**Hand-over after the visit to the accident-clearance service**

They clear collapsed and burnt-out halls where nobody may enter. They want a tracked demolition manipulator, worked by radio from outside, with an arm and a grapple to lift beams, logs and wreckage and set them down under control. The operator will see only what the machine shows him. We expect to build ten a year.

What it has to do:

- Lift 300 kg hanging in the grapple at 5.5 m from the machine's turning centre, in any direction, with no setting-up on the rubble.
- Open the jaws at least 700 mm at the tips, and turn the grapple without end stops.
- Pass a 2.2 m opening with everything mounted and the body square to the tracks.
- Weigh no more than 8 t, the payload of their lorry.
- Drive at 2 km/h on the level, climb 20 degree ramps, and work on floors up to 5 degrees out of level.
- Work an eight-hour shift without refuelling or recharging. There is no mains supply on these sites.
- Cross reinforcing bars and broken concrete, yet leave sound hall floors unscarred.

Safety:

- A burst hose must not let any part of the arm drop.
- If the radio link fails, all motion must stop within one second.
- The stop function must reach PL d to EN ISO 13849-1.

It works outdoors in rain, dust and mud, and is serviced in a plain workshop with a crane. Parts that wear or get torn off must be replaceable there.

The customer's ceiling is about 240,000 euros, so parts and shop work should stay under 140,000 euros a machine. Processes and suppliers are open.

**Design reasoning**

**What the job asks**

The governing case is 300 kg on a nearly level arm, sideways to the tracks. Wrist, grapple and load come to about 640 kg. With the boom at its lowest they hang 5.76 m from its foot: 640 × 9.81 × 5.76 = 36 kN m. The arm's own weight brings this to about 56 kN m. Section masses are estimates.

**Design decisions**

1. **Power without a cable.** At half of 30 kW, an eight-hour shift takes 120 kWh, too much battery for the mass and price. A trailing cable needs mains and snags in rubble. A 36 kW diesel drives a 45 cm³ load-sensing pump at up to 250 bar.

2. **Ballast instead of legs or a wider track.** Outriggers need setting-up. Tracks 2.2 m wide overall would fill the opening and move each tipping edge out by only 225 mm: 0.225 × 7.3 t = 1.6 t m. A steel slab of 1750 × 485 × 200 weighs 1,330 kg and sits 2.11 m from the middle of the track over which the machine would tip: 2.8 t m. It is flame-cut S235, cheap mass that needs little more than tapped holes. The price is a tail that sweeps a radius of 1.77 m.

3. **Steel chains with rubber pads.** Rubber belts spare floors, but one cut from a reinforcing bar scraps the belt. Here 41 steel shoes a side carry clip-on pads, changed singly. At the 8 t limit a 20 degree ramp needs 78 × 0.342 + 8 for rolling = 35 kN. Each drive gives 5,400 N m on a 208 mm sprocket radius, or 26 kN: 52 kN together. At peak torque the idler sees 2 × 6,400 / 0.208 = 62 kN, so its recoil spring is preloaded to 65.

4. **Three arm sections.** Two sections of equal reach would each be about 2.85 m long and awkward close to the tracks. Ours are 1,765, 2,340 and 1,605 mm between pivots. A hanging load reaches 6.3 m from the turning centre.

5. **Two lift cylinders beside the boom.** One in the middle would run through the foot of the knee cylinder. In the governing case their lever is 305 mm, so 56 / 0.305 = 184 kN, or 183 bar on two 80 mm bores; with the grapple held straight out it is about 190. Each eye overhangs its pin's support by 35.5 mm. At 250 bar that bends the 50 mm pin to 126 kN × 35.5 / 12,200 mm³ = 366 MPa, so these pins are alloy steel without a grease hole.

6. **The other axes, at 210 bar rated.**
   - Knee, 115 bore: 36 kN m over 188 mm is 191 kN, or about 185 bar; with the grapple held straight out it is about 197.
   - Stick, 100 bore and 55 rod: with the grapple held straight out, about 15.6 kN m over 192 mm is 81 kN, or 148 bar on the rod side.
   - Pitch, 70 bore through a four-bar linkage: about 4.3 kN m needed, 5.9 given.
   - Tilt: about 3.1 kN m needed, 6.7 given.
   - Grapple rotation: 300 kg held 0.4 m off centre needs 1.2 kN m; the self-locking worm drive gives 3.4.
   - Slew on a 5 degree floor: arm and load make 63 kN m about the turning centre, and 63 × sin 5° = 5.5 kN m. Motor, 20:1 reducer and 96:17 teeth give 107 N m × 20 × 5.65 × 0.84 = 10.
   - Slew-ring bolts: 4 × 63 / (24 × 0.635) = 17 kN each, small for M16 class 10.9.

7. **Bushes that suit their load.** The blocked knee cylinder gives 260 kN on 50 × 62 mm: 84 MPa, above the 80 we allow on bronze. Its eyes, and those of the stick cylinder with its reversing load, get case-hardened steel bushes. The other pivots keep bronze.

8. **Plate thickness where the pull is.** The boom carries the knee and both lift cylinders, so its plates are 12 mm S355; jib and stick webs are 8. Bulkheads stand under the cylinder lugs.

9. **One cylinder shuts both jaws.** A crossed link keeps them in step, which saves a second cylinder and its valve. Shut, 64 kN over 46 mm gives 3 kN m, or 5.2 kN at each tip. Tines and blades are 450 HB wear plate.

10. **Few hoses to the wrist.** Tilt, rotation and jaws would need six lines. A valve block on the hitch needs feed, return and leak oil. It has its own fuse and bus, so a crushed cable stops only the wrist. Boom hoses lie in split clamps, so made-up hoses can be changed.

11. **Safe when something fails.** Holding valves sit directly on the cylinders, not at the valve bank, so a burst hose cannot empty a barrel. Two stop relays in series cut valve power; spools centre and spring brakes close. Five cameras show the arm, the front and the left side. The tail swings unseen and could crush someone, so before release a sixth must look back over the ballast; it needs a video channel more than the transmitter's five. Position sensors are left out for cost.

**How it is made at ten a year**

- Frames, arm sections, grapple: mostly laser-cut plate, folded and welded, then bored in line. Castings would need patterns that ten machines cannot repay.
- Hood panels and tank walls: 3 mm S235, laser-cut and folded.
- Pins: 42CrMo4, turned, hardened and ground, each held by a cap and two bolts; the lift pins also have set screws.
- Cylinders: sawn tube, turned ends, honed after welding. Four bores share one construction, except that the stick cylinder's piston is bolted to its rod and not screwed on.
- Slew pinion: turned, hobbed, broached, teeth induction-hardened.
- Bought: engine, pump, valves, track chains, shoes, rollers and idlers, slew ring, swivels, travel and slew drives, tilt actuator, rotator, radio, cameras.

**Assembly and service**

1. Weld, bore and paint the frames.
2. Fit rollers, idlers and travel drives; close the chains and fit the shoes.
3. Fit the swivel from below, then ring, deck and slew drive.
4. Add the ballast, then pin on boom, jib, cylinders and stick.
5. Pin on the wrist and grapple.
6. Mount engine, cooler, valves, tanks and electrics; lay hoses and cables.
7. Fit noses, hood and doors; fill, bleed and test.

Sump and tanks drain through the deck. The grille unscrews for cleaning the cooler, and the swivel comes out through the floor.

**Check against the brief**

- 300 kg at 5.5 m: reach met, 6.3 m; by estimated masses the cylinders stay within their 210 bar, but the knee comes to about 197, so lifting is to be tested. Stability to be tested; the estimate is tipping sideways at 540 kg and 7 m on level ground.
- Jaw opening: met, 790 mm. Endless rotation: met; the rotator has no stops, and the jaws' oil passes through a swivel.
- Opening of 2.2 m: met, 1.97 m over side camera and lashing rings.
- Mass of 8 t: to be tested; the parts with oil and fuel add up to about 7.3 t. Weigh the first machine.
- 2 km/h: met, 30 turns a minute × 9.5 links × 135 mm = 2.3 km/h; the motors then take 108 of the pump's 117 l/min. Ramp: pull met, 52 kN against 35; brakes and stability on the slope to be tested.
- Floor 5 degrees out of level: slew torque met; stability to be tested.
- Eight hours: met; 36 kW throughout burns about 86 l, and the tank holds about 120.
- Floors and reinforcing bars: to be tested.
- Operator's view: missed at the tail. The right side has no camera of its own; whether the pan-and-tilt one on the right nose covers it must be worked out, or it needs one too, and the transmitter a seventh channel. The sixth camera's mount, its cable's way past the hot silencer and a transmitter with six channels are still to be worked out; the model has none of them.
- Burst hose: to be tested; the holding valves on the barrels are there for it. In some poses a short steel pipe on the barrel, between cylinder and valve, carries the load's pressure.
- Stop within 1 s: the receiver opens after 0.5 s; the whole stop is to be tested. PL d: to be validated.
- Rain, dust and mud: to be tested.
- Worn or torn-off parts: met; shoes, pads, hoses, cameras, pins and cylinders are bolted, clamped or pinned. Tines and blades are welded into their jaws, so a worn jaw is unpinned and changed whole.
- Cost: not costed; parts and shop work must be priced against the 140,000 euros before release. Welded plate, the plain slab, standard track parts, the single jaw cylinder and no position sensors serve it.

Weak spots, of which the boom web and the hoses stay open:

- The stick cylinder's rod is slender. With its relief at 175 bar it would push with 137 kN against an estimated 378 kN for buckling, a factor of 2.75 where 3.5 is usual. A buckled rod would drop the load, so the relief is set to 120 bar: 7,854 mm² × 12 MPa = 94 kN, a factor of 4.0 and still above the 81 kN that the load asks at most.
- With the cylinders blocked, the boom web under the lift pin reaches an estimated 300 MPa of its 355. That leaves out fatigue at the weld of the pin's tube, and the pressure that outside loads build up behind the shut holding valves. Both must be worked out before release; if they ask too much, the web needs a doubler there.
- The lift hoses have little length to spare with the boom down, and some arm loops are tight. Each must be followed through the arm's whole range, and any 18 mm hose that pulls taut or bends below 90 mm radius made longer or led anew.
- The steel bushes need grease every shift.

design.py (build123d, millimetres) builds the pieces and their assembly, and ends with product, the parts list, where each made piece names the folder of its shop programs. Part 1 of 7:

FILE: design.py
"""Tracked, radio-controlled demolition manipulator with a three-section arm and a grapple."""

import functools
import math
from collections import defaultdict, namedtuple

from build123d import *


Lobe = namedtuple("Lobe", "x y r")  # an outline wraps round this circle


def polar(length, angle, start=(0, 0)):
    return (start[0] + length * math.cos(math.radians(angle)), start[1] + length * math.sin(math.radians(angle)))


def heading(a, b):
    return math.degrees(math.atan2(b[1] - a[1], b[0] - a[0]))


def tangent_point(start, centre, r, hand):
    """Where a line from start touches a circle, to go round it anticlockwise (hand 1) or clockwise (-1)."""
    return polar(r, heading(centre, start) + hand * math.degrees(math.acos(r / math.dist(centre, start))), centre)


def bolt_circle(d, count, first=0, centre=(0, 0)):
    return [polar(d / 2, first + 360 * k / count, centre) for k in range(count)]


def corners(dx, dy, centre=(0, 0)):
    return [(centre[0] + i * dx / 2, centre[1] + j * dy / 2) for i, j in ((-1, -1), (1, -1), (1, 1), (-1, 1))]


def oblong(x0, x1, y0, y1, r=0):
    return [(x0, y0, r), (x1, y0, r), (x1, y1, r), (x0, y1, r)]


def centred(size, margin=0, r=0, at=(0, 0)):
    return [(*corner, r) for corner in corners(size[0] + 2 * margin, size[1] + 2 * margin, at)]


def both_hands(half):
    """An outline that is symmetric about x = 0, from its right half."""
    return [*half, *(Lobe(-p.x, p.y, p.r) if isinstance(p, Lobe) else (-p[0], *p[1:]) for p in reversed(half) if p[0])]


# ---------------------------------------------------------------- sizes

# Materials and finishes
S355, S235, WEAR = "structural steel S355", "mild steel S235", "wear steel 450 HB"
ALLOY, BRONZE, CASE_STEEL = "alloy steel 42CrMo4", "phosphor bronze", "case-hardening steel 20MnCr5"
BLACK, HOOD, GREY, SLATE = "#232428 paint", "#20232c paint", "#3c3e40 paint", "#2d363a paint"
PALE, RED, YELLOW, ZINC = "#a4a8ac paint", "#ee2226 paint", "#eaa914 paint", "zinc steel"

# Metric threads (ISO 261), their clearance holes (ISO 273) and hexagon heads (ISO 4017)
PITCH = {3: 0.5, 4: 0.7, 5: 0.8, 6: 1, 8: 1.25, 10: 1.5, 12: 1.75, 16: 2, 20: 2.5, 24: 3}
CLEAR = {3: 3.4, 4: 4.5, 5: 5.5, 6: 6.6, 8: 9, 10: 11, 12: 13.5, 16: 17.5, 20: 22, 24: 25}
HEXAGON = {5: (8, 3.5), 6: (10, 4), 8: (13, 5.3), 10: (16, 6.4), 12: (18, 7.5), 16: (24, 10), 20: (30, 12.5), 24: (36, 15)}
NUT = {6: 5.2, 8: 6.8, 10: 8.4, 12: 10.8, 16: 14.8}  # ISO 4032
# Bolts are class 10.9 and cap screws 12.9; all but those of covers and those with a lock nut are set with medium threadlocker
TOOLING_HOLE = 6.5  # wide plates are screwed down through these to be bored
WELD_PLAY = 0.4  # a cut hole is this much wider than the boss welded into it
PLATE_BREAK = 0.3  # cut edges of panels and plates are broken so much, or tumbled; the chamfer is not drawn

# Tracks: x rearward, y up, z out from the chain's middle
GAUGE, CHAIN_PITCH, LINKS, CHAIN_BUSH = 1350, 135, 41, 35
LINK_IN, LINK_OUT, LINK_RAIL, LINK_BACK = 16, 42, 35, 32
SHOE_WIDTH, SHOE_LENGTH, SHOE_T, PAD_T, PAD_LENGTH, PAD_FACE = 400, 132, 8, 35, 118, 84
CLIP_LENGTH, CLIP_T, CLIP_SCREWS = 86, 4, [(-20, 24), (20, 24)]
SHOE_BOLTS, SHOE_NUT, GROUSERS, GROUSER_HEIGHT = corners(42, 58), 12, (-42, 0, 42), 18
PIN_LINE = LINK_BACK + SHOE_T + PAD_T
TOP_LINE, TOP_FLAT, BOTTOM_FLAT = 515, 470, 860
SPROCKET, SPROCKET_TEETH, TOOTH_HEIGHT, WHEEL_T = (1050, 300), 19, 18, 25
SPROCKET_R = CHAIN_PITCH / 2 / math.sin(2 * math.pi / SPROCKET_TEETH)
IDLER_HEIGHT, IDLER_R, IDLER_TREAD, IDLER_RIM, IDLER_HUB = 280, 200, 306, 350, 100
BEAM_HALF, BEAM_END, BEAM_FOOT, BEAM_EAVE, BEAM_RIDGE, BEAM_T = 107, 790, 175, 360, 416, 8
ROLLERS, ROLLER_D, ROLLER_BOLTS = [240 * k for k in range(-3, 4)], 110, corners(96, 168)
ROLLER_HEIGHT, RAIL_HEIGHT, RAIL_IN, RAIL_T = PIN_LINE + LINK_RAIL + ROLLER_D / 2, 182, 65, 20
CARRIERS, CARRIER_D, CARRIER_BOLTS = (-335, 335), 90, [(-35, 0), (35, 0)]
CARRIER_HEIGHT, POST_AT = TOP_LINE - LINK_RAIL - CARRIER_D / 2, 70
HUB_D, HUB_OUT, HUB_BOLTS = 260, 160, bolt_circle(288, 10)
TRAVEL_SPIGOT, TRAVEL_FACE, TRAVEL_BOLTS = 190, 55, bolt_circle(220, 10, 18)
SHROUD_R, SHROUD_T, SHROUD_LEGS, SHROUD_OUT = 135, 10, (195, 338), 245  # the box round a travel motor: its legs' inner faces at the beam, and its depth
SHROUD_RIM = [(-248, -148, 10), Lobe(0, 0, 178), (-248, 84, 10)]
SHROUD_SCREWS = [polar(161, angle) for angle in (-90, 0, 100)] + [(-225, -134), (-225, 74)]
FORK_FRONT, FORK_LIP, RUN_OUT = -1135, (52, 389), (-1074, -1022)
FORK_ROOF, FORK_FLOOR, GUIDE_T, GUIDE_TONGUE = -920, -885, 20, 25  # roof and floor clear the idler at full recoil
YOKE_IN, YOKE_OUT, YOKE_HALF, YOKE_NOSE, YOKE_LENGTH, YOKE_MARK = 51, BEAM_HALF - 0.5, 45, 40, 190, 72
YOKE_BOLTS = corners(158, 50)
ADJUSTER_RISE, ADJUSTER_SEAT, ADJUSTER_BOLTS = 15, -370, [(-30, 0), (30, 0)]
HAND_HOLE, HAND_HOLE_SIZE = (712, 285), (100, 60)  # in the inner wall of a side beam

# Centre frame and slew ring
FRAME_HALF, FRAME_FLOOR, FRAME_TOP, FRAME_SHOULDER, FRAME_T = 420, 230, 458, 400, 12
FRAME_SPAN = GAUGE / 2 - BEAM_HALF - BEAM_T
SEAT_HEIGHT, SEAT_T, PEDESTAL_D = 600, 25, 700
REGISTER, REGISTER_PLAY, REGISTER_RIM = 5, 0.1, 15  # each race sits in a recess that is faced after welding, flat to 0.15
PEDESTAL_WINDOWS, PEDESTAL_WINDOW, WINDOW_LEVEL = (-70, 70), (14, 80, 25), 310  # for the travel hoses: where; degrees wide, high, corner radius
RING_ACCESS, DECK_ACCESS = polar(387.5, 217.5), polar(308, 216)  # slewing brings each bolt of the ring, and each tooth, to these holes
RING_D, RING_RACE, RING_HEIGHT, RING_STEP = 820, 706, 70, 10
INNER_BOLTS, OUTER_BOLTS = bolt_circle(635, 24, 7.5), bolt_circle(775, 24, 7.5)
MODULE, RING_TEETH, PINION_TEETH, BACKLASH = 6, 96, 17, 0.4
SWIVEL_D, SWIVEL_HOLE, SWIVEL_BOLTS, SWIVEL_TOP = 110, 126, bolt_circle(165, 4, 45), 800
HOSE_HOLE = (480, 290)
FLOOR_HOLE, FLOOR_BOLTS = 420, bolt_circle(470, 8, 22.5)

# Pivots: hardened pins in bushes of bronze or case-hardened steel (H7 seats), kept by a cap and two bolts; a stop at the cap's flat, or set screws, keep them from turning
PIN_PLAY, BUSH_WALL, BUSH_LENGTH, BUSH_FLANGE, BUSH_PRESS = 0.08, 5, 44, 3, 0.09  # a bush is bored wide by its press, and closes in its seat
PIN_HEAD, CAP_T, CAP_BOLTS, END_PLAY = 8, 8, {40: 20, 50: 24, 60: 30}, 0.5
CAP_FLAT, GREASE_HOLE, GREASE_DEPTH, LINK_NIPPLE = {40: 22, 50: 27, 60: 35}, 6, 90, -18
GREASE_GROOVES, GROOVE_DEPTH, RING_GROOVE = 6, 1, 3  # along each bush, clear of its load line; a ring groove joins them
BUSH_RIM, DUST_RING, PIN_SEAL_T = 10, 4.5, 4  # an O-ring round each flange, or a lip seal at each end of an eye, keeps grit out
BUSH_EDGE, GROOVE_ROOT = 0.5, 1  # a hardened bush has all its end edges broken, and its grooves along the bore rounded for the quench
SLEW = 30
UPPER = Rot(0, 0, SLEW)

# Arm: x forward, y up, z to the right. Each section has x along it, from its own pivot
# Ranges are counted from the pose as drawn; the pistons bottom just beyond them
BOOM_FOOT, BOOM_LENGTH, BOOM_ANGLE, BOOM_RANGE = (440, 1060), 1765, 101.5, (-100, 10)
JIB_LENGTH, JIB_ANGLE, JIB_RANGE = 2340, -83, (-25, 65)
STICK_LENGTH, STICK_ANGLE, STICK_RANGE = 1605, -83.5, (-46, 77)
PITCH_ANGLE, PITCH_RANGE = 87, (-98, 42)
BOOM_HALF, JIB_HALF, STICK_HALF, WEB_T, FLANGE_R, LUG_T, CHEEK_T = 90, 90, 75, 8, 20, 20, 15
DECK_FORK, KNEE_FORK, HITCH_FORK, ROCKER_FORK = 100, 112, 90, 112
LIFT_FOOT, LIFT_HEAD, LIFT_OFFSET, LIFT_TUBE = (822, 818), (1472, -88), 180, 90
LIFT_SCREWS = (-132, 132)  # near the ends of the tube, where it hardly bends
KNEE_FOOT, KNEE_HEAD = (750, -210), (338, -81)
CROWD_FOOT, CROWD_HEAD = (570, 247), (-386, 161)
TOOL_FOOT, ROCKER_PIVOT, ROCKER_LENGTH, LINK_LENGTH, HITCH_PINS = (200, 367), (1390, -5), 360, 325, 260

# Cylinders: z along the rod, from the pin at the foot
Bore = namedtuple("Bore", "bore tube rod thread stud floor", defaults=[28])  # the gland's thread and the piston's, both of 2 mm pitch; the cap's floor
HEAVY = Bore(115, 130, 60, 125, 42)  # bores follow from the load
LARGE = Bore(100, 115, 55, 110, None, 98)  # its cap is long, so that the tube fits the lathe
MIDDLE, SMALL = Bore(80, 95, 50, 90, 33), Bore(70, 85, 45, 80, 30)
LIFT_BARREL, KNEE_BARREL, CROWD_BARREL, TOOL_BARREL, JAW_BARREL = 950, 690, 1205, 820, 305  # to the gland's face
CROWD_STOP, TOOL_STOP = 190, 55  # stop tubes on the rods
PISTON_BOLT, PISTON_BOLT_DEPTH, PISTON_WELL, CHISEL_ROOT, EDGE_BREAK = 24, 48, (54, 16), 3, 0.2  # the crowd rod is one bar, too long for the lathe: it is tapped and ground
EYE_WIDTH, EYE_BACK, CAP_SOCKET, COLLAR_WALL, COLLAR_SOCKET = 70, {40: 45, 50: 55}, 35, 10, 70
SEAT_CUT, SEAT_PLAY = 1, 0.06  # both ends of a tube are turned true to its bore, for cap and collar
GLAND_FLANGE, GLAND_THREAD, GLAND_SPIGOT, PISTON_LENGTH, ROD_RECESS = 15, 40, 20, 50, 16
ROD_STUD, PISTON_LOCK, GUIDE_GROOVE, PISTON_GROOVE, STATIC_GROOVE = 33, 7, (14.5, 24.5), (27.5, 38.5), (42, 46)
STATIC_DEPTH = 2.4  # a piston's O-ring is squeezed 20% onto the rod
ROD_SEALS, WIPER_WALL, WIPER_DEPTH, BACKUP_T = (8, 36), 5, 7, 2  # the wiper's seat is open to the gland's face, ISO 6195 B
LEAD_IN, LEAD_DROP, PISTON_PLAY = 4, 1.5, 0.4  # seal lead-ins of 20 degrees, ISO 5597
WELD_ROOT = 0.4  # a rod is bevelled to this part of its diameter; the weld that fills the bevel is not drawn
TUBE_SHORT, FOOT_PORT, HEAD_PORT = GLAND_FLANGE + GLAND_THREAD, 9, 25
THREAD_RELIEF, SEAL_BORE, PORT_BORE, PORT_BOSS, VALVE_T, JAW_VALVE, PIPE_LEVEL = 4, 6, 10, 16, 45, 65, 22
GLAND_SLOTS, GLAND_SLOT, GLAND_SLOT_DEPTH = 8, 12, 7
EYE_GAP, EYE_R = EYE_WIDTH / 2 + END_PLAY, {40: 38, 50: 48}
LINK_BOSS = ROCKER_FORK - END_PLAY - EYE_GAP

# Deck: x rearward from the slew axis, y to the right
DECK_FOOT, DECK_T, DECK_EDGE, SKIRT_T, SKIRT_LIP = 720, 20, 870, 6, 70
DECK_TOP = DECK_FOOT + DECK_T
BODY_HALF, SLOT_HALF, LEFT_FRONT, RIGHT_FRONT, BODY_REAR, CHIN = 875, 245, -1030, -525, 1335, 55
BALLAST_T, BALLAST_TOP, BALLAST_EAR, EAR_WIDTH = 200, 1205, 1140, 100
BALLAST_WALL = 90  # it is part of the counterweight
BALLAST_BOLTS = [(y, z) for y in (-680, -420, 420, 680) for z in (820, 1090)]
CROSS_BEAM, RIB_AT, RIB_T, RIB_TOP = 90, 255, 40, 860  # the ribs carry engine and ballast behind the slew ring
SLEW_DRIVE, SLEW_SEAT = (MODULE * (RING_TEETH - PINION_TEETH) / 2, 0), 236
SLEW_SPIGOT, SLEW_BOLTS, PINION_FOOT, PINION_WIDTH = 150, bolt_circle(194, 8, 22.5), 602, 70
SPLINE_D, SPLINE_MODULE, SPLINE_TEETH, SPLINE_FILLET = 52, 2, 24, 0.5  # DIN 5480; it leaves a rim of 1.3 tooth depths
LASHING, LASHING_HEIGHT = (-478, 802), 818
SKIRT_BLANKS = [(925, 760), (925, 810)]  # bolts in two spare threads
GUSSET_AT, GUSSET_REACH = 34, 70  # two gussets tie each ring to the deck

# Edges of the arm sections, and what is welded to them
BOOM_BOSS, BOOM_NECK, BOOM_CREST = 100, (1540, -42), (1400, 118)
BOOM_T = 12  # the slender boom carries the pull of the knee and of both lift cylinders, so its plates are thicker
BOOM_THROAT, KNEE_LUG_ROOT = 120, 40  # the inside corners under the lift pin and beside the knee lug's ear
BOOM_HEAD = ((BOOM_LENGTH, 0), BOOM_BOSS / 2 + BOOM_T)  # both flanges run on to the head boss, and are welded to it
BOOM_FRONT = [(20, -85), (450, -120), (1380, -42), BOOM_NECK, tangent_point(BOOM_NECK, *BOOM_HEAD, 1)]
BOOM_BACK = [tangent_point(BOOM_CREST, *BOOM_HEAD, -1), BOOM_CREST, (940, 92), (20, 85)]
JIB_BELLY = [(470, -152), (1635, -97), (2110, -102)]
JIB_BACK = [(1980, 124), (165, 116)]
STICK_BACK = [(75, -55), (250, -40), (1390, -60), (1570, -53)]
STICK_FRONT = [(1570, 52), (1400, 58), (262, 272)]
STICK_CROWN = [(110, 446), (-73, 411), (-244, 343), (-376, 252)]
CROWD_LUG_BACK = [(420, 300, 120), (180, 190, 30)]
JIB_GUIDES = [(433, 75), (948, -55), (1534, -42), (2070, 10)]
CLAMP_PITCH, CLAMP_HALF, CLAMP_SIZE, CLAMP_COVER = 34, 16, (66, 30), 5
PIPE_CLAMPS, PIPE_OFFSET, PIPE_BOLT = (930, 1720), JIB_HALF - WEB_T + CLAMP_HALF, 63
PIPE_ROWS = (PIPE_BOLT - CLAMP_PITCH / 2, PIPE_BOLT + CLAMP_PITCH / 2)
NOSE_POST, NOSE_OFFSET, JIB_PLUG = (2275, 71), JIB_HALF + FRAME_T + CLAMP_HALF, (590, -90)
KNEE_BAND, BAND_SEAT, HEEL_DOUBLER_T = 385, 20, 4
PIPE_SADDLE, SADDLE_HALF, SADDLE_T, SADDLE_CLIPS = 790, 8, 2, 15
BOOM_BULKHEADS, JIB_BULKHEADS, KNEE_WEB_ANGLE = (490, 795), (490, 615, 1950), 30  # they back the cylinders' pins, and each lug under the edge of its ear
STICK_MANIFOLD, BOOM_CLAMPS, HOSE_ROWS = (770, 95), (700, 1440), (FRAME_T + CLAMP_HALF, FRAME_T + 3 * CLAMP_HALF)
CLAMP_STACKS = [(-CLAMP_PITCH, 0), (CLAMP_PITCH, 0)]
COUPLINGS, COUPLING_ENDS = [(-5, 30), (35, 30), (-45, 30)], (-70, 130)  # feed, return and leak oil of the wrist
LEAK_VALVE, LEAK_BOLTS, LEAK_HEIGHT = 1045, [(-50, 0), (50, 0)], 36
CAMERA_BOLTS, CAMERA_TAIL, CAMERA_PLATE_T = bolt_circle(112, 2, 90), 115, 8
JIB_CAMERA, STICK_CAMERA = 1345, (545, -305)

# Wrist and grapple: x forward, y up the tool's axis from the rotator, z to the right
HITCH_PIVOT, HITCH_FOOT, HITCH_DECK = (-270, 375), 240, 304
TILT_HEIGHT, TILT_RANGE, TILT_ENDS, TILT_BOLTS = 222, 40, (-165, 195), bolt_circle(96, 8, 22.5)
TILT_SHIM, TILT_PILOT, PILOT_SEAT = 3, 20, 19.97
TILT_FEET = [(x, z) for x in (-125, -85, 115, 155) for z in (-62, 62)]
HOUSING_HALF, HOUSING_FLOOR, HOUSING_TOP, FLOOR_T = 163, 24, 226, 15
HOUSING_PLUGS, HOUSING_SHACKLE, HOUSING_WINDOW, WINDOW_AT = [(134, 169), (-150, 176)], (258, 114), (60, 32), (136, 80)
NOSE_PATH, NOSE_T, NOSE_SCREWS, NOSE_SCREW_HALF = [(290, HOUSING_TOP - 12), (290, 122), (222, 42)], 6, (60, 72), 148
PLATE_SIZES, HOUSING_PLATES, HITCH_PLATES = [(70, 38), (72, 72)], [(42, 173), (42, 112)], [(-115, 350), (-190, 348)]
ROTATOR_D, ROTATOR_FACE, ROTATOR_BOLTS, HEAD_BOLTS, GRAPPLE_TURN = 370, -30, bolt_circle(290, 8, 22.5), bolt_circle(270, 12), 20
WORM_AT, WRIST_SWIVEL_BOLTS = (188, -12), bolt_circle(96, 2, 90)
HEAD_HALF, HEAD_BELLY, FRONT_FORK, REAR_FORK, TINE_T = 88, -332, 140, 165, 20
JAW_PIVOT, JAW_LEVER, JAW_SWING, JAW_TUBE = (265, -180), (-25, -85), 42, (138, -160)
BELLY_BOLTS = [(-50, -288), (50, -288)]
BLADE_AT, BLADE_ANGLE = (152, -520), 64
HORN, TIMING_T, JAW_WEB_ANGLE = (-76, 45), 35, 20
TIMING_OFFSET, STUD_FLANGE, STUD_BOLTS = FRONT_FORK - END_PLAY - TIMING_T, 6, [polar(33, a) for a in (5, -65)]

# Power unit, tanks and electrics on the deck
ENGINE, ENGINE_FEET, BEARER_T, MOUNT_HEIGHT = (900, -60, 1060), corners(460, 340, (0, 30)), 12, 50
FAN_HEIGHT, PUMP_FACE, PUMP_BOLTS = 170, 390, bolt_circle(146, 2)  # SAE B
FILTER_BOLTS, SILENCER_BOLTS, MANIFOLD_TOP = [(-160, -120), (-160, 200)], [(160, -120), (160, 200)], 350
DRUM_OFFSET, DRUM_HEIGHT = 25, 115  # of air filter and silencer, from their feet
TAILPIPE_AT, TAILPIPE_D, TAILPIPE_LENGTH, TAILPIPE_FALL, TAILPIPE_CUT = -100, 54, 170, 10, 30  # it falls to the rear, and its upper lip overhangs
TAILPIPE_HOLE = TAILPIPE_D + 22  # the engine rocks on its mounts
OUTLET_LENGTH, OUTLET_BOLTS = 150, bolt_circle(90, 2)
SUMP_HOLE, SUMP_BOLTS, DRAIN_HOLE, TANK_DRAIN = 160, bolt_circle(200, 4, 45), 100, (-200, 0)  # sump and tanks are drained from under the deck
COOLER, COOLER_FEET, COOLER_HEIGHT = (900, -590), corners(520, 160), 865
VALVE_BANK, VALVE_FEET, VALVE_PITCH, VALVE_SECTIONS = 500, corners(100, 530), 48, 8
TANKS, TANK_SIZE, TANK_T, TANK_FLOOR = {"fuel": (-560, -545), "oil": (-70, 545)}, (560, 440, 520), 3, 6
TANK_SEAM = 440  # one side is welded in, since the brake cannot fold so deep a channel
TANK_FEET, TANK_THREAD, TANK_BOSS, BOSS_HOLE, BONDED_T = corners(620, 380), 48, 20, 56, 3
TOP_PORTS, LEVEL_PORT = {"fuel": [(200, 130), (200, -100)], "oil": [(-90, 0), (200, 130)]}, (130, 440)  # filler, and case drains or pick-up
RETURN_PORT, SUCTION_PORT, TANK_RING, TANK_RING_T, TANK_RING_BOLTS = (150, -105), (105, 108), (124, 190), 15, bolt_circle(160, 4, 45)
FUEL_FILTER, FUEL_FILTER_BOLTS = (-60, 400), bolt_circle(120, 2)
BATTERIES, BATTERY_SIZE = (170, -630), (175, 278, 190)
STRAP_BOLTS = [(-220, 0), (220, 0)]
STAND, STAND_T, STAND_FEET = (310, -400), 6, [(-230, 45), (230, 45)]
CASE, CASE_SIZE, CASE_WALL, CASE_BOLTS, COVER_BOLTS = (-135, 655), (220, 220, 120), 3, bolt_circle(244, 2), corners(202, 202)
BOARD_AT, BOARD_SIZE, BOARD_RISE, BOARD_BOSS = (0, 28), (190, 120), 10, 10  # in the case
BOARD_HOLES = [(x, y) for x in (-90, -30, 30, 90) for y in (-55, 55)]
BOARD_T, PLUG_ROW, BOARD_PLUGS = 1.6, -38, {"J1": -72, "J2": -52, "J3": -32, "J4": -12, "J5": 16, "J6": 44, "J7": 68}
ENTRY_HEIGHT, ENTRY_SIZE, ENTRY_T, ENTRY_BOLTS = 84, (164, 36), 17, bolt_circle(184, 2)
ENTRY_BORES = {"J1": 7, "J2": 7, "J3": 7, "J4": 8, "J5": 9, "J6": 5, "J7": 9}
RADIO, RADIO_BOLTS = (150, 620), corners(220, 90)
SOCKET, RADIO_SOCKETS = 8, {"left": -75, "jib": -45, "stick": -15, "right": 15, "side": 45, "aerial": 80, "bus": -70}
BANK_SOCKET, GOVERNOR_SOCKET, FUSE_SOCKET = (-94, -197, 80), (-183, -15, 205), (-45, 43, 25)
FUSE_BOX, MAIN_FUSE, FUSE_BOLTS = (-160, 320), (150, 320), bolt_circle(140, 2)
ISOLATOR, ISOLATOR_BOLTS = (420, -720, 992), bolt_circle(100, 2, 90)
POST_D, STUD_LENGTH, LUG_PALM = 20, 16, 3  # every power terminal is an M8 stud on an insulating post; the places below are of its shoulder
BATTERY_STUDS, POST_FUSE_STUD = [(0, y, BATTERY_SIZE[2] + 14) for y in (-100, 100)], (48, 0, 16)
ISOLATOR_STUDS, ENGINE_STUDS = [(-20, 0, -23), (20, 0, -23)], [(-245, 130, 10), (-245, 230, 10)]
MAIN_FUSE_STUDS, FUSE_BOX_STUDS = [(48, 0, 54), (-16, 0, 54), (-48, 0, 54)], [(35, 0, 52), (-35, 0, 52)]
DECK_SCREWS = [(at[0] + x, at[1] + y) for at, feet in ((COOLER, COOLER_FEET), (BATTERIES, STRAP_BOLTS), (STAND, STAND_FEET),
                                                     *((tank, TANK_FEET) for tank in TANKS.values())) for x, y in feet]

# Noses and hood, to the inside of the sheet
SKIN, SKIN_R = 3, 4
SIDE, WALL, SILL, EAVE, ROOF, ROOF_HALF = BODY_HALF - SKIN, SLOT_HALF + SKIN, DECK_EDGE + SKIN, 1632, 1762, 760
BROW, SLOPE_RUN, NICHE_FLOOR, NICHE_DEPTH, SEAM = 1293, 717, 1105, 170, 2
LEFT_SEAM, RIGHT_SEAM, ROOF_REAR = -52, 360, 1200
HOSE_GAP = 1280  # hoses pass under the walls of the boom's slot
HOOD_BOLTS = {-1: (-900, -600, -150, 50, 550, 1080), 1: (-420, -100, 260, 450, 690, 1080)}
SOCKET_HOLE = 30  # in the deck, for the socket that drives the bolts of noses and hood
DECK_CENTRE_HOLE = 150  # the hoses rise through it from the swivel
NOSE_FEET, NOSE_FOOT = {-1: (-920, -690, -460), 1: (-432,)}, 50  # under the inner walls
SEAM_STRAP, SEAM_STRAP_AT, SEAM_BOLTS = (-28, 42, 220), 505, [(22, y) for y in (-190, 30, 190)]  # joins the roof of a nose to the hood's
DOORS, DOOR_HEIGHT, DOOR_SIZE = {-1: 292, 1: 800}, 1252, (624, 690)
DOOR_HINGES, HINGE_D, HINGE_HALF, DOOR_SWING, DOOR_LOCK, DOOR_GROMMET = (-230, 230), 10, 40, 90, (260, -260), (40, 270)
REAR_HATCH, REAR_HATCH_SIZE, REAR_HATCH_SCREWS = (0, 1430), (1320, 370), [(x, y) for x in (-630, 0, 630) for y in (-168, 168)]
GRIP, GRIP_SIZE = (98, -260), (190, 100)
GRILLE, GRILLE_SIZE, AIR_SLOT = (895, 1448), (530, 296), (1195, 1262)
GRILLE_SCREWS = corners(506, 272)  # it comes off, to blow out the cooler
DUCT_MOUTH, DUCT_KNEE, DUCT_WALL, DUCT_BACK = -645, -765, -715, -425  # leads outside air to the whole face of the cooler
DUCT_WAIST, DUCT_HEEL, DUCT_FOOT = 1150, 850, 825
ROOF_VENT, ROOF_SLOTS, ROOF_SLOT = -587, (104, 15, 5, 20), (96, 11)  # a second inlet over the duct: 0.18 m2 are open in all
SCUPPER, SCUPPER_SIZE = (900, -712), (200, 30)  # rain and dirt from the duct leave through the deck
PANEL, PANEL_SIZE = (1010, 1085), (450, 200, 45)
GAUGES, BUTTONS, STOP_BUTTON, KEY_SWITCH = [(-180, 0), (-125, 0), (-70, 0), (-110, 62), (90, 55)], [(-180, -62), (-125, -62), (-70, -62)], (100, -45), (170, 20)
HATCH_SIZE, HATCH_SCREWS, HATCH_AT = (400, 720), corners(340, 640), 410
AERIAL, SIDE_CAMERA, BEACON = (165, -765), 525, (1390, -820)
AIR_INTAKE = (270, 1500)  # in the side of the right nose
FUEL_FILLER, FILLER_SCREWS = (-220, -360), bolt_circle(96, 3)  # in the roof of the left nose
HOOP_HALF, HOOP_TOP, HOOP_ROD = 150, 1915, 20

# Hoses and cables: outside diameters, and what holds them
HOSE, MAIN_HOSE, WRAPPED, PIPE, RUBBER, SPIRAL = 18, 22, 22, 12, "black rubber", "#eaa914 plastic"
HOSE_BEND, MAIN_BEND, PIPE_BEND, ELBOW_BEND, FERRULE = 135, 165, 30, 20, 45  # to the centre line; EN 857 2SC asks 90 of DN10 and 130 of DN12
HOSE_RUN = 1225  # how high the hoses of the valve bank arch
LIFT_BEND, LIFT_BOW = 105, 155  # the lift hoses bow forward above their pin, by the length that they need when the boom is down
BRIDGE_HEIGHT, POST_HEIGHT, GROMMET_HOLE, BUNDLE_HOLE = 14, 80, 24, 68
STAND_GROMMETS, NICHE_GROMMET, BEACON_GROMMET = [(-186, 440), (-150, 440), (-114, 440)], (815, 1215), 1222
AERIAL_LEAD = 35
AERIAL_GROMMET = (AERIAL[0], AERIAL[1] + AERIAL_LEAD)
LIFT_BLOCK, BLOCK_BOLTS, WRIST_VALVE = 490, [(0, -70), (0, 70)], 215
WRIST_VALVE_HEIGHT = 56


# ---------------------------------------------------------------- sketches and features


def contour(points, plane=Plane.XY):
    """A face through sharp corners (x, y), filleted corners (x, y, r) and lobes."""
    if sum(a[0] * b[1] - a[1] * b[0] for a, b in zip(points, points[1:] + points[:1])) < 0:
        points = points[::-1]
    sides = []
    for a, b in zip(points, points[1:] + points[:1]):
        ra, rb = (p.r if isinstance(p, Lobe) else 0 for p in (a, b))
        way = heading(a, b) + math.degrees(math.asin((ra - rb) / math.dist(a[:2], b[:2])))
        sides.append((polar(ra, way - 90, a), polar(rb, way - 90, b), way))
    bends = []
    for p, (_, arrive, before), (leave, _, after) in zip(points, sides[-1:] + sides, sides):
        turn = (after - before + 180) % 360 - 180
        if isinstance(p, Lobe):
            bends.append((arrive, polar(p.r, before - 90 + turn % 360 / 2, p), leave))
        elif len(p) > 2 and p[2]:
            back, hand = p[2] * math.tan(math.radians(abs(turn) / 2)), math.copysign(90, turn)
            start = polar(-back, before, p)
            centre = polar(p[2], before + hand, start)
            bends.append((start, polar(p[2], before - hand + turn / 2, centre), polar(back, after, p)))
        else:
            bends.append((p[:2],))
    with BuildSketch() as sketch:
        with BuildLine():
            for this, following in zip(bends, bends[1:] + bends[:1]):
                if len(this) == 3:
                    ThreePointArc(*this)
                Line(this[-1], following[0])
        make_face()
    return plane * sketch.face()


def pad(points, low, high, plane=Plane.XY, mode=Mode.ADD):
    """Extrudes an outline from low to high above a plane."""
    extrude(contour(points, plane.offset(low)), high - low, dir=plane.z_dir, mode=mode)


def window(points, low, high, plane=Plane.XY):
    pad(points, low, high, plane, Mode.SUBTRACT)


def studs(spots, d, low, high, plane=Plane.XY, mode=Mode.ADD):
    """Round bosses from low to high above a plane."""
    with Locations(*(plane.location * Pos(x, y, (low + high) / 2) for x, y in spots)):
        Cylinder(d / 2, high - low, mode=mode)


def holes(spots, d, low=-100, high=100, plane=Plane.XY):
    studs(spots, d, low, high, plane, Mode.SUBTRACT)


def turn(profile, plane=Plane.XY, mode=Mode.ADD):
    """Revolves a profile of (radius, height) about a plane's normal."""
    section = plane.location * contour(profile, Plane.XZ)
    revolve(section, Axis(plane.origin, plane.z_dir), mode=mode)


def tapped(spots, d, depth, plane):
    """Blind threads down from a plane, drilled three pitches deeper."""
    core, floor = (d - PITCH[d]) / 2, depth + 3 * PITCH[d]
    point = floor + core * math.tan(math.radians(31))
    for x, y in spots:
        profile = [(0, 0), (d / 2, 0), (d / 2, -depth), (core, -depth), (core, -floor), (0, -point)]
        turn(profile, Plane(plane.location * Pos(x, y)), Mode.SUBTRACT)


def sleeve(bore, outside, low, high, lead=1):
    """The profile of a ring with all four edges chamfered."""
    a, b = bore / 2, outside / 2
    return [(a, low + lead), (a + lead, low), (b - lead, low), (b, low + lead),
            (b, high - lead), (b - lead, high), (a + lead, high), (a, high - lead)]


def fold(t, r, *facets):
    """Sheet of thickness t on the facets, bent to the inner radius r wherever a facet meets an earlier one.
    The metal lies on the side from which the first facet runs anticlockwise."""
    facets = [[Vector(p) for p in facet] for facet in facets]
    edges = lambda facet: list(zip(facet, facet[1:] + facet[:1]))
    normals = [sum((a.cross(b) for a, b in edges(facets[0])), Vector()).normalized()]
    flats, bends = list(facets), []

    def inward(facet, start, along):
        far = max((p - start for p in facet), key=lambda v: v.cross(along).length)
        return (far - along * far.dot(along)).normalized()

    def set_back(facet, start, way, by):
        kept = []
        for a, b in edges(facet):
            da, db = (a - start).dot(way) - by, (b - start).dot(way) - by
            kept += [a] * (da > 0) + ([a + (b - a) * (da / (da - db))] if da * db < 0 else [])
        return kept

    for k, facet in enumerate(facets[1:], 1):
        j, start, along = next((j, a, (b - a).normalized()) for j in range(k) for a, b in edges(facet) for edge in edges(facets[j])
                               if all((p - a).cross((b - a).normalized()).length < 1e-3 for p in edge)
                               and (edge[0] - (a + b) / 2).dot(edge[1] - (a + b) / 2) < 0)
        back, onward = inward(facets[j], start, along), inward(facet, start, along)
        hinge, angle = onward.cross(back).normalized(), onward.get_angle(-back)
        radius = r if onward.dot(normals[j]) < 0 else r + t
        by = radius * math.tan(math.radians(angle / 2))
        normals.append(normals[j].rotate(Axis((0, 0, 0), hinge), angle))
        flats[j], flats[k] = set_back(flats[j], start, back, by), set_back(flats[k], start, onward, by)
        bends.append((j, k, start, hinge, back, onward, by, radius, angle))
    solids = [Solid.extrude(Face(Wire.make_polygon(flat)), normal * t) for flat, normal in zip(flats, normals)]
    for j, k, start, hinge, back, onward, by, radius, angle in bends:
        spans = [[(p - start).dot(hinge) for p in flats[i] if abs((p - start).dot(way) - by) < 1e-4] for i, way in ((j, back), (k, onward))]
        a, b = (start + back * by + hinge * s for s in (max(map(min, spans)), min(map(max, spans))))
        section = Face(Wire.make_polygon([a, b, b + normals[j] * t, a + normals[j] * t]))
        solids.append(Solid.revolve(section, angle, Axis(a + back.cross(hinge) * radius, hinge)))
    add(solids)


def strip(path, low, high, t, r):
    """A bent strip from z = low to high; the metal lies to the right of the path."""
    fold(t, r, *([(*a, low), (*b, low), (*b, high), (*a, high)] for a, b in zip(path, path[1:])))


def hex_bolt(d, length):
    flats, head = HEXAGON[d]
    with BuildPart() as p:
        pad(bolt_circle(flats / math.cos(math.pi / 6), 6), 0, head)
        turn([(0, -length), (d / 2 - 0.6, -length), (d / 2, 0.6 - length), (d / 2, 0), (0, 0)])
    return p.part


def hex_nut(d, locking=False):
    flats = HEXAGON[d][0]
    with BuildPart() as p:
        pad(bolt_circle(flats / math.cos(math.pi / 6), 6), 0, NUT[d])
        if locking:
            studs(CENTRE, flats - 2, NUT[d], NUT[d] + 0.3 * d)
        holes(CENTRE, d)
    return p.part


def cap_screw(d, length):
    with BuildPart() as p:
        turn([(0, -length), (d / 2 - 0.4, -length), (d / 2, 0.4 - length), (d / 2, 0), (0.75 * d + (d < 12) / 2, 0), (0.75 * d + (d < 12) / 2, d), (0, d)])
        window(bolt_circle(0.95 * d, 6), d / 2, d)
    return p.part


def button_screw(d, length):
    with BuildPart() as p:
        turn([(0, -length), (d / 2 - 0.4, -length), (d / 2, 0.4 - length), (d / 2, 0), (7 * d / 8, 0), (7 * d / 8, d / 8), (0.4 * d, 0.55 * d), (0, 0.55 * d)])
        window(bolt_circle(0.7 * d, 6), d / 5, d)
    return p.part


# ---------------------------------------------------------------- parts list and build record

PIECES, PLACES, BODIES = {}, defaultdict(list), defaultdict(list, undercarriage=[])
JOINS, JOINTS, STOPS, LOOPS, COUPLES, DRIVES, HOSES = [], [], [], [], [], [], []
X, Y, Z, CENTRE = Vector(1, 0, 0), Vector(0, 1, 0), Vector(0, 0, 1), [(0, 0)]
FLIP = Rot(180, 0, 0)


def listed(entry):
    def enter(function):
        make, folder = functools.cache(function), function.__name__.removeprefix("make_")
        make.title = " ".join(w.capitalize() if not k or w[1:2].isdigit() else w for k, w in enumerate(folder.split("_")))
        PIECES[make.title] = entry if "bought" in entry else {"folder": folder, **entry}
        return make
    return enter


def made(material, finish, **more):
    return listed({"material": material, "finish": finish, **more})


def bought(kind, kg, finish, material="steel", **more):
    return listed({"bought": kind, "grams": 1000 * kg, "finish": finish, "material": material, **more})


def standard(kind, finish=ZINC):
    return listed({"bought": kind, "finish": finish})


def threads(spots, d, start, end, plane=Plane.XY, pitch=None, male=False):
    return [{"male": male, "d": d, "pitch": pitch or PITCH[d], "from": plane.from_local_coords((x, y, start)),
             "to": plane.from_local_coords((x, y, end))} for x, y in spots]


def spot(frame, *point):
    return (frame * Pos(*point)).position


def aim(frame, way):
    return spot(frame, *way) - frame.position


def spread(spots, height, frame=Location()):
    return [frame * Pos(x, y, height) for x, y in spots]


def under(spots, height, frame=Location()):
    return [place * FLIP for place in spread(spots, height, frame)]


def both_sides(inner, t, at=(0, 0)):
    """Two like plates, each coming from its own side."""
    return [(Pos(*at, inner), Z), (Pos(*at, -inner - t), -Z)]


def both_ends(at, half):
    return [Pos(*at, half), Pos(*at, -half) * FLIP]


def facing_out(at, half):
    """Like both_ends, but both keep their y upward."""
    return [Pos(*at, half), Pos(*at, -half) * Rot(0, 180, 0)]


class Unit:
    """A sub-assembly: what goes into it, where, from which side, and what it is joined to."""

    def __init__(self, name, body, frame):
        self.name, self.body, self.frame, self.steps = name, body, frame, []

    def step(self, names, frame, way, far):
        if isinstance(way, str):
            how = {"in_place": way}
        elif isinstance(way, list):
            how = {"path": [aim(frame, move) for move in way]}
        else:
            how = {"from": aim(frame, way).normalized(), "travel": far}
        return {"put": names, **how}

    def put(self, make, *places, way=Z, far=300, body=None, with_last=False, **joins):
        """Adds copies, which come along `way` in their own axes. A join to a list holds for each copy, to a tuple pair by pair."""
        names = []
        for place in places or [Location()]:
            place, side = place if isinstance(place, tuple) else (place, way)
            PLACES[make.title].append(self.frame * place)
            name = f"{make.title}-{len(PLACES[make.title])}"
            step = self.step([name], self.frame * place, side, far)
            if with_last or names and {**self.steps[-1], "put": 0} == {**step, "put": 0}:
                self.steps[-1]["put"].append(name)
            else:
                self.steps.append(step)
            for kind, others in joins.items():
                JOINS.extend([name, other, kind] for other in ([others[len(names)]] if isinstance(others, tuple) else others))
            names.append(name)
        BODIES[body or self.body] += names
        return names

    def take(self, unit, way=Z, far=600):
        self.steps += [{"group": unit.name, "steps": unit.steps}, self.step(["@" + unit.name], unit.frame, way, far)]

    def within(self, frame, body=None):
        """The same sub-assembly, seen from other axes."""
        view = Unit(self.name, body or self.body, frame)
        view.steps = self.steps
        return view


def hinge(name, on, moves, frame, span=None, **more):
    JOINTS.append({"name": name, "type": "hinge", "on": on, "moves": moves, "at": frame.position, "axis": aim(frame, Z),
                   **({"range": span} if span else {}), **more})


def drive(joint, by, rated, peak, speed, brake=False):
    """Rated at 210 bar, peak at the relief's 250 bar. A cylinder's lever changes: its figures hold in the pose that loads it most."""
    # Only tracks and slew have brakes; valves hold the cylinders and the tilt, and its worm holds the rotator
    DRIVES.append({"joint": joint, "by": by, "rated": rated, "peak": peak, "speed": speed, "brake": brake})


# ---------------------------------------------------------------- fasteners


@standard("ISO4017 M8x16")
def make_bolt_m8x16():
    return hex_bolt(8, 16)


@standard("ISO4017 M8x50")
def make_bolt_m8x50():
    return hex_bolt(8, 50)


@standard("ISO4017 M8x80")
def make_bolt_m8x80():
    return hex_bolt(8, 80)


@standard("ISO4017 M10x20")
def make_bolt_m10x20():
    return hex_bolt(10, 20)


@standard("ISO4017 M10x25")
def make_bolt_m10x25():
    return hex_bolt(10, 25)


@standard("ISO4017 M10x30")
def make_bolt_m10x30():
    return hex_bolt(10, 30)


@standard("ISO4017 M12x30")
def make_bolt_m12x30():
    return hex_bolt(12, 30)


@standard("ISO4017 M12x35")
def make_bolt_m12x35():
    return hex_bolt(12, 35)


@standard("ISO4017 M12x40", "blackened steel")
def make_bolt_m12x40():
    return hex_bolt(12, 40)


@standard("ISO4017 M16x35")
def make_bolt_m16x35():
    return hex_bolt(16, 35)


@standard("ISO4017 M16x55")
def make_bolt_m16x55():
    return hex_bolt(16, 55)


@standard("ISO4017 M16x70")
def make_bolt_m16x70():
    return hex_bolt(16, 70)


@standard("ISO4017 M16x90")
def make_bolt_m16x90():
    return hex_bolt(16, 90)


@standard("ISO4017 M16x100")
def make_bolt_m16x100():
    return hex_bolt(16, 100)


@standard("ISO4017 M20x120")
def make_bolt_m20x120():
    return hex_bolt(20, 120)


@standard("ISO4017 M24x60")
def make_bolt_m24x60():
    return hex_bolt(24, 60)


@standard("ISO7380 M6x10", "blackened steel")
def make_button_m6x10():
    return button_screw(6, 10)


@standard("ISO7380 M6x12", "blackened steel")
def make_button_m6x12():
    return button_screw(6, 12)


@standard("ISO7380 M6x16", "blackened steel")
def make_button_m6x16():
    return button_screw(6, 16)


@standard("ISO7380 M10x30", "blackened steel")
def make_button_m10x30():
    return button_screw(10, 30)


@standard("ISO4762 M3x6", "blackened steel")
def make_screw_m3x6():
    return cap_screw(3, 6)


@standard("ISO4762 M6x12", "blackened steel")
def make_screw_m6x12():
    return cap_screw(6, 12)


@standard("ISO4762 M10x25", "blackened steel")
def make_screw_m10x25():
    return cap_screw(10, 25)


@standard("ISO4762 M12x35", "blackened steel")
def make_screw_m12x35():
    return cap_screw(12, 35)


@standard("ISO4762 M12x45", "blackened steel")
def make_screw_m12x45():
    return cap_screw(12, 45)


@standard("ISO4762 M16x35", "blackened steel")
def make_screw_m16x35():
    return cap_screw(16, 35)


# ---------------------------------------------------------------- undercarriage

GABLE = [(BEAM_HALF, BEAM_FOOT), (BEAM_HALF, BEAM_EAVE), (0, BEAM_RIDGE), (-BEAM_HALF, BEAM_EAVE), (-BEAM_HALF, BEAM_FOOT)]
FRAME_ROOF = both_hands([(FRAME_SPAN - 7.2, 338), (FRAME_SHOULDER, FRAME_TOP)])


def chain_pins(idler_x):
    """The pins' places, link by link from the back of the sprocket over the top run."""
    idler = (idler_x, IDLER_HEIGHT)

    def wrap(centre, r, before, after):
        first = heading(centre, before) + math.degrees(math.acos(r / math.dist(centre, before)))
        last = heading(centre, after) - math.degrees(math.acos(r / math.dist(centre, after)))
        return [polar(r, first + (last - first) % 360 * k / 200, centre) for k in range(201)]

    top, bottom = [(TOP_FLAT, TOP_LINE), (-TOP_FLAT, TOP_LINE)], [(-BOTTOM_FLAT, PIN_LINE), (BOTTOM_FLAT, PIN_LINE)]
    rear = wrap(SPROCKET, SPROCKET_R, bottom[1], top[0])
    way = [p for p in rear if p[1] > SPROCKET[1]] + top + wrap(idler, IDLER_R, top[1], bottom[0]) + bottom + rear + top
    pins = [Vector(polar(SPROCKET_R, 0, SPROCKET))]
    for a, b in zip(map(Vector, way), map(Vector, way[1:])):
        while (b - pins[-1]).length > CHAIN_PITCH:
            along, off = (b - a).normalized(), pins[-1] - a
            pins.append(a + along * (off.dot(along) + math.sqrt(CHAIN_PITCH**2 - off.cross(along).length ** 2)))
    return [(p.X, p.Y) for p in pins[:LINKS + 1]]


def idler_place():
    """Where the adjuster holds the idler when the chain is taut."""
    x = -SPROCKET[0]
    for _ in range(8):
        x -= (chain_pins(x)[-1][1] - SPROCKET[1]) / 2
    return x


IDLER = (idler_place(), IDLER_HEIGHT)
CHAIN_PINS = chain_pins(IDLER[0])
CHAIN_LINKS = [Pos((a[0] + b[0]) / 2, (a[1] + b[1]) / 2) * Rot(0, 0, heading(b, a)) for a, b in zip(CHAIN_PINS, CHAIN_PINS[1:])]
ADJUSTER_LENGTH = ADJUSTER_SEAT - IDLER[0] - YOKE_LENGTH - 20

def gear_outline(teeth, root, tip, thinning):
    """Involute teeth of 20 degrees, the first one on the x axis."""
    pitch = MODULE * teeth / 2
    base = pitch * math.cos(math.radians(20))
    roll = lambda r: math.sqrt(max(r / base, 1) ** 2 - 1) - math.acos(min(base / r, 1))
    flank = lambda r: (math.pi * MODULE / 2 - thinning) / (2 * pitch) + roll(pitch) - roll(r)
    trochoid = lambda r: math.sqrt(max(r * r - root * root, 0)) / pitch - math.acos(min(root / r, 1))  # what the hob's tip leaves
    rounding = lambda r: 0.15 * MODULE / r * (1 - math.sqrt((r - root) / (base - root))) ** 2
    half = lambda r: math.degrees(flank(r) + (trochoid(r) - trochoid(base) + rounding(r) if r < base else 0))
    start = max(base, root)
    radii = [start + (tip - start) * (k / 4) ** 1.5 for k in range(5)]
    fillet = [root + (start - root) * (k / 4) ** 2 for k in range(5)]
    with BuildSketch() as sketch:
        with BuildLine():
            for k in range(teeth):
                at, following = 360 * k / teeth, 360 * (k + 1) / teeth
                for hand in (-1, 1):
                    Spline(*(polar(r, at + hand * half(r)) for r in radii))
                    if root < base:
                        Spline(*(polar(r, at + hand * half(r)) for r in fillet))
                ThreePointArc(polar(tip, at - half(tip)), polar(tip, at), polar(tip, at + half(tip)))
                ThreePointArc(polar(root, at + half(root)), polar(root, (at + following) / 2), polar(root, following - half(root)))
        make_face()
    return sketch.face()


@made(S355, GREY)
def make_side_beam():
    with BuildPart() as p:
        strip(GABLE, -BEAM_END, BEAM_END, BEAM_T, 18)
        for x in CARRIERS:  # the carrier rollers dip through the ridge
            window(both_hands([(0, 330), (45, 370), (72, 421.6), (0, 450)]), x - 50, x + 50)
        for at in both_hands([HAND_HOLE]):  # the front one lies over the adjuster's grease valve; the beam serves on either side
            window(centred(HAND_HOLE_SIZE, 0, 25, at), BEAM_HALF, BEAM_HALF + BEAM_T, Plane.ZY)
    return p.part


@made(S355, GREY)
def make_beam_end():
    with BuildPart() as p:
        pad(both_hands([(BEAM_HALF + 11, BEAM_FOOT - 5, 5), (BEAM_HALF + 11, BEAM_EAVE + 7, 25), (0, BEAM_RIDGE + 11, 25)]), 0, FRAME_T)
        holes([(0, IDLER_HEIGHT + ADJUSTER_RISE)], 124)
    return p.part


@made(S355, GREY)
def make_beam_bulkhead():
    with BuildPart() as p:
        pad(both_hands([(BEAM_HALF, RAIL_HEIGHT + RAIL_T + 10), (BEAM_HALF, BEAM_EAVE, 30), (0, BEAM_RIDGE, 30)]), 0, 20)
        window(oblong(-60, 60, 375, 450, 10), 0, 20)
        holes([(0, IDLER_HEIGHT + ADJUSTER_RISE)], 41)
    return p.part


@made(S355, GREY)
def make_roller_rail():
    with BuildPart() as p:
        pad(oblong(-BEAM_END, BEAM_END, RAIL_IN, BEAM_HALF), 0, RAIL_T)
        holes([(x + dx, y) for x in ROLLERS for dx, y in ROLLER_BOLTS if y > 0], 12)
    return p.part


def idler_cheek(hand):
    rear, front, z, (lip, high) = -BEAM_END - FRAME_T, FORK_FRONT, hand * BEAM_HALF, FORK_LIP
    skirt = [(front, 125), (front + 15, 108), (-1060, 102), (-960, 122), (-870, 108), (rear, 112)]
    eave = [(rear, BEAM_EAVE, z), (front, BEAM_EAVE, z)]
    with BuildPart() as p:
        fold(BEAM_T, 18, [*((x, y, z) for x, y in skirt), *eave][::hand], [*eave, (front, high, hand * lip), (rear, high, hand * lip)])
        window([Lobe(x, 284, 12) for x in RUN_OUT], -150, 150)  # when the slide block's mark has crossed it, a link is taken out
    return p.part


@made(S355, GREY)
def make_left_idler_cheek():
    return idler_cheek(1)


@made(S355, GREY)
def make_right_idler_cheek():
    return idler_cheek(-1)


@made(S355, GREY)
def make_yoke_guide():
    """It stiffens the cheek from the beam's end on, and still lies under the axle after the whole take-up of half a pitch."""
    rear, inner, tip = -BEAM_END - FRAME_T, YOKE_IN + 3, FORK_FRONT - GUIDE_TONGUE
    with BuildPart() as p:
        pad([(rear, inner), (rear, BEAM_HALF), (FORK_FRONT, BEAM_HALF), (tip, BEAM_HALF - GUIDE_TONGUE, 8), (tip, inner, 8)], -GUIDE_T / 2, GUIDE_T / 2)
    return p.part


@made(S355, GREY)
def make_fork_roof():  # it ties the top flanges of both cheeks
    lip, high = FORK_LIP
    ridge = high + lip * (high - BEAM_EAVE) / (BEAM_HALF - lip)
    with BuildPart() as p:
        strip(both_hands([FORK_LIP, (0, ridge)]), FORK_ROOF, -BEAM_END - FRAME_T, BEAM_T, 18)
    return p.part


@made(S355, GREY)
def make_fork_floor():  # it closes the fork to a box, in line with the roller rails
    with BuildPart() as p:
        pad(both_hands([(BEAM_HALF, -BEAM_END - FRAME_T), (BEAM_HALF, -1060), (BEAM_HALF - 15, -1060), (45, FORK_FLOOR, 30)]), 0, RAIL_T)
    return p.part


@made(S355, GREY)
def make_track_guard():
    with BuildPart() as p:
        notch = [(72, BEAM_FOOT), (62, 118, 30)]
        pad(both_hands([(150, 88, 35), (160, BEAM_FOOT), *notch]), 0, BEAM_T)
    return p.part


@made(S355, GREY)
def make_motor_plate():
    front = BEAM_END + FRAME_T - SPROCKET[0]
    with BuildPart() as p:
        pad([(front, BEAM_FOOT - SPROCKET[1]), Lobe(0, 0, 155), (front, 80)], 0, 20)
        holes(CENTRE, TRAVEL_SPIGOT)
        holes(TRAVEL_BOLTS, CLEAR[12])
    return p.part


def shroud_outline(out):
    """The inside of a motor housing, or what lies `out` beyond it, about the sprocket's axis."""
    front, (low, high) = BEAM_END + FRAME_T - SPROCKET[0], (y - SPROCKET[1] for y in SHROUD_LEGS)
    ends = []
    for y, hand in ((low, 1), (high, -1)):
        toe = (front, y - hand * SHROUD_T)
        ends.append(polar(out - SHROUD_T, heading((0, 0), tangent_point(toe, (0, 0), SHROUD_R + SHROUD_T, hand)), toe))
    return [ends[0], Lobe(0, 0, SHROUD_R + out), ends[1]]


@made(S355, GREY)
def make_motor_housing():
    """Rolled round the motor. With the motor plate it makes a deep channel, which the hose tunnel carries on along the beam."""
    depth = SHROUD_OUT - TRAVEL_FACE - 20
    (low, rim, high), (inner_low, bore, inner_high) = shroud_outline(SHROUD_T), shroud_outline(0)
    with BuildPart() as p:
        pad([inner_low, low, rim, high, inner_high], 0, depth)
        window([inner_low, bore, inner_high], 0, depth)
    return p.part


@made(S355, GREY)
def make_motor_flange():  # it stiffens the housing's rim, and takes the cover's bolts
    with BuildPart() as p:
        pad(SHROUD_RIM, 0, FRAME_T)
        window([(-222, -100, 15), Lobe(0, 0, SHROUD_R - 8), (-222, 42, 15)], 0, FRAME_T)
        holes(SHROUD_SCREWS, 10)
    return p.part


@made(S355, GREY)
def make_motor_cover():
    with BuildPart() as p:
        pad(SHROUD_RIM, 0, SKIRT_T)
        holes(SHROUD_SCREWS, CLEAR[10])
    return p.part


def tunnel_plan(web, lap=0):
    """x along the beam, and how far inboard of the chain."""
    front, rear, wall = FRAME_HALF + 1, BEAM_END + FRAME_T + lap, BEAM_HALF + BEAM_T
    return [(rear, web), (front, web), (front, wall), (BEAM_END - 4, wall), (BEAM_END, wall + 4), (rear, wall + 4)]


def hose_tunnel(hand):
    """Floor and wall of a box on the beam's inner wall, from the centre frame to the motor housing."""
    plan = tunnel_plan(SHROUD_OUT - BEAM_T, 0.9)  # the floor's end butts against the slanted end of the housing
    (rear, web), (front, _) = plan[:2]
    slope = [(front, FRAME_FLOOR + BEAM_T), (rear, SHROUD_LEGS[0] - SHROUD_T + BEAM_T)]
    floor = [(*on_edge(slope, x), hand * z) for x, z in plan]
    with BuildPart() as p:
        fold(BEAM_T, 18, [floor[1], floor[0], *((x, SHROUD_LEGS[1], hand * web) for x in (rear, front))][::hand], floor)
    return p.part


@made(S355, GREY)
def make_tunnel_roof():
    with BuildPart() as p:
        pad(tunnel_plan(SHROUD_OUT), -SHROUD_T / 2, SHROUD_T / 2)
    return p.part


@made(S355, GREY)
def make_left_hose_tunnel():
    return hose_tunnel(-1)


@made(S355, GREY)
def make_right_hose_tunnel():
    return hose_tunnel(1)


@made(S355, GREY)
def make_carrier_post():
    with BuildPart() as p:
        pad(both_hands([(60, -46.6), (60, 28, 15)]), 0, 15)
        holes(CARRIER_BOLTS, CLEAR[12])
    return p.part


@made(S355, GREY)
def make_frame_roof():
    with BuildPart() as p:
        strip(FRAME_ROOF, -FRAME_HALF, FRAME_HALF, FRAME_T, 36)
        holes(CENTRE, PEDESTAL_D + WELD_PLAY, 400, 500, Plane.ZX)
        holes([RING_ACCESS], 40, 400, 500, Plane.ZX)
    return p.part


@made(S355, GREY)
def make_frame_floor():
    with BuildPart() as p:
        pad(oblong(-FRAME_HALF, FRAME_HALF, -FRAME_SPAN, FRAME_SPAN), 0, FRAME_T)
        holes(CENTRE, FLOOR_HOLE)
        holes(FLOOR_BOLTS, 10)
        holes([RING_ACCESS], 40)
    return p.part


@made(S355, GREY)
def make_belly_plate():  # it guards the swivel and its hoses
    with BuildPart() as p:
        studs(CENTRE, FLOOR_HOLE + 90, 0, BEAM_T)
        holes(FLOOR_BOLTS, CLEAR[10])
        holes(bolt_circle(FLOOR_HOLE - 30, 2), 12)  # water runs out
    return p.part


@made(S355, GREY)
def make_frame_wall():
    with BuildPart() as p:
        pad(both_hands([(FRAME_SPAN, FRAME_FLOOR + FRAME_T), (FRAME_SPAN, 330), FRAME_ROOF[0], (*FRAME_ROOF[1], 40)]), 0, FRAME_T)
        holes(both_hands([HOSE_HOLE]), BUNDLE_HOLE)
    return p.part


@made(S355, GREY)
def make_pedestal():
    """It runs through the roof down to the floor, so that both take the tilting moment in their own planes."""
    foot, (wide, high, corner) = FRAME_FLOOR + FRAME_T, PEDESTAL_WINDOW
    with BuildPart() as p:
        turn(oblong(PEDESTAL_D / 2 - FRAME_T, PEDESTAL_D / 2, 0, SEAT_HEIGHT - SEAT_T - foot))
        for angle in PEDESTAL_WINDOWS:
            section = contour(centred((4 * FRAME_T, high), at=(PEDESTAL_D / 2, WINDOW_LEVEL - foot)), Plane.XZ)
            revolve(Rot(0, 0, angle - wide / 2) * section, Axis.Z, wide, mode=Mode.SUBTRACT)
        fillet(p.edges().filter_by(lambda edge: abs(edge.length - FRAME_T) < 0.01), corner)
    return p.part


@made(S355, GREY)
def make_swivel_plate():
    with BuildPart() as p:
        studs(CENTRE, PEDESTAL_D - 2 * FRAME_T - WELD_PLAY, 0, FRAME_T)
        holes(CENTRE, SWIVEL_HOLE)
        holes(SWIVEL_BOLTS, 12)
    return p.part


def race_seat(race, bore, t, bolts):
    """A ring with a recess that centres one race of the slewing bearing."""
    with BuildPart() as p:
        studs(CENTRE, race + 2 * REGISTER_RIM, 0, t + REGISTER)
        holes(CENTRE, race + REGISTER_PLAY, t, t + REGISTER)
        holes(CENTRE, bore)
        holes(bolts, 16)
        holes(bolt_circle(race + REGISTER_RIM + 1, 8), TOOLING_HOLE)
    return p.part


@made(S355, GREY)
def make_ring_seat():
    return race_seat(RING_RACE, 585, SEAT_T, INNER_BOLTS)


SLEW_RING = "four-point ball slewing bearing 820 x 564 x 80, internal gear module 6, 96 teeth, lip seals"


@bought(SLEW_RING, 62, "steel")
def make_slew_ring_gear():
    pitch = MODULE * RING_TEETH / 2
    with BuildPart() as p:
        turn([(0, 0), (RING_RACE / 2, 0), (RING_RACE / 2, 28), (RING_RACE / 2 + 12, 40), (RING_RACE / 2, 52), (RING_RACE / 2, RING_HEIGHT), (0, RING_HEIGHT)])
        extrude(gear_outline(RING_TEETH, pitch - 0.8 * MODULE, pitch + 1.25 * MODULE, -BACKLASH), RING_HEIGHT, dir=Z, mode=Mode.SUBTRACT)
        holes(INNER_BOLTS, CLEAR[16])
    return p.part


@bought(SLEW_RING, 68, PALE)
def make_slew_ring_race():
    bore = RING_RACE / 2 + 0.1
    with BuildPart() as p:
        turn([(bore, 0), (RING_D / 2, 0), (RING_D / 2, RING_HEIGHT), (bore, RING_HEIGHT), (bore, 42), (bore + 12, 30), (bore, 18)])
        holes(OUTER_BOLTS, CLEAR[16])
    return p.part


SWIVEL = "hydraulic centre swivel, 6 ways, 250 bar"


@bought(SWIVEL, 17, BLACK)
def make_swivel_body():
    with BuildPart() as p:
        studs(CENTRE, SWIVEL_D, -170, 200)
        studs(CENTRE, 195, -FRAME_T - 16, -FRAME_T)
        studs(CENTRE, SWIVEL_HOLE - 1, -FRAME_T, 0)
        holes(CENTRE, 60.1, -100, 200)
        holes(CENTRE, 72, -110.1, -99.9)
        holes(SWIVEL_BOLTS, CLEAR[12])
    return p.part


@bought(SWIVEL, 11, "steel")
def make_swivel_spindle():
    with BuildPart() as p:
        studs(CENTRE, 60, -100, 201)
        studs(CENTRE, 70, -110, -100)
        pad(oblong(-45, 45, -45, 45, 8), 201, SWIVEL_TOP - FRAME_TOP - FRAME_T)
    return p.part


ROLLER = "sealed track roller 110 for 135 pitch chain"


@bought(ROLLER, 4, BLACK)
def make_roller_axle():
    top = RAIL_HEIGHT - ROLLER_HEIGHT
    with BuildPart() as p:
        studs(CENTRE, 40, -64, 64)
        for z in (-104, 64):
            pad(both_hands([(30, -38, 22), (36, -8), (60, -8), (60, top)]), z, z + 40)
        holes(ROLLER_BOLTS, CLEAR[12], plane=Plane.XZ)
    return p.part


@bought(ROLLER, 8, BLACK)
def make_roller_shell():
    with BuildPart() as p:
        turn([(20.05, -58), (66, -58), (66, -50), (ROLLER_D / 2, -46), (ROLLER_D / 2, 46), (66, 50), (66, 58), (20.05, 58)])
    return p.part


CARRIER = "sealed carrier roller 90 with flange"


@bought(CARRIER, 1.5, BLACK, threads=threads(CARRIER_BOLTS, 12, -POST_AT, 16 - POST_AT))
def make_carrier_axle():
    with BuildPart() as p:
        pad(oblong(-52, 52, -22, 22, 12), -POST_AT, 16 - POST_AT)
        studs(CENTRE, 30, -POST_AT, 35)
        holes(CARRIER_BOLTS, 12)
    return p.part
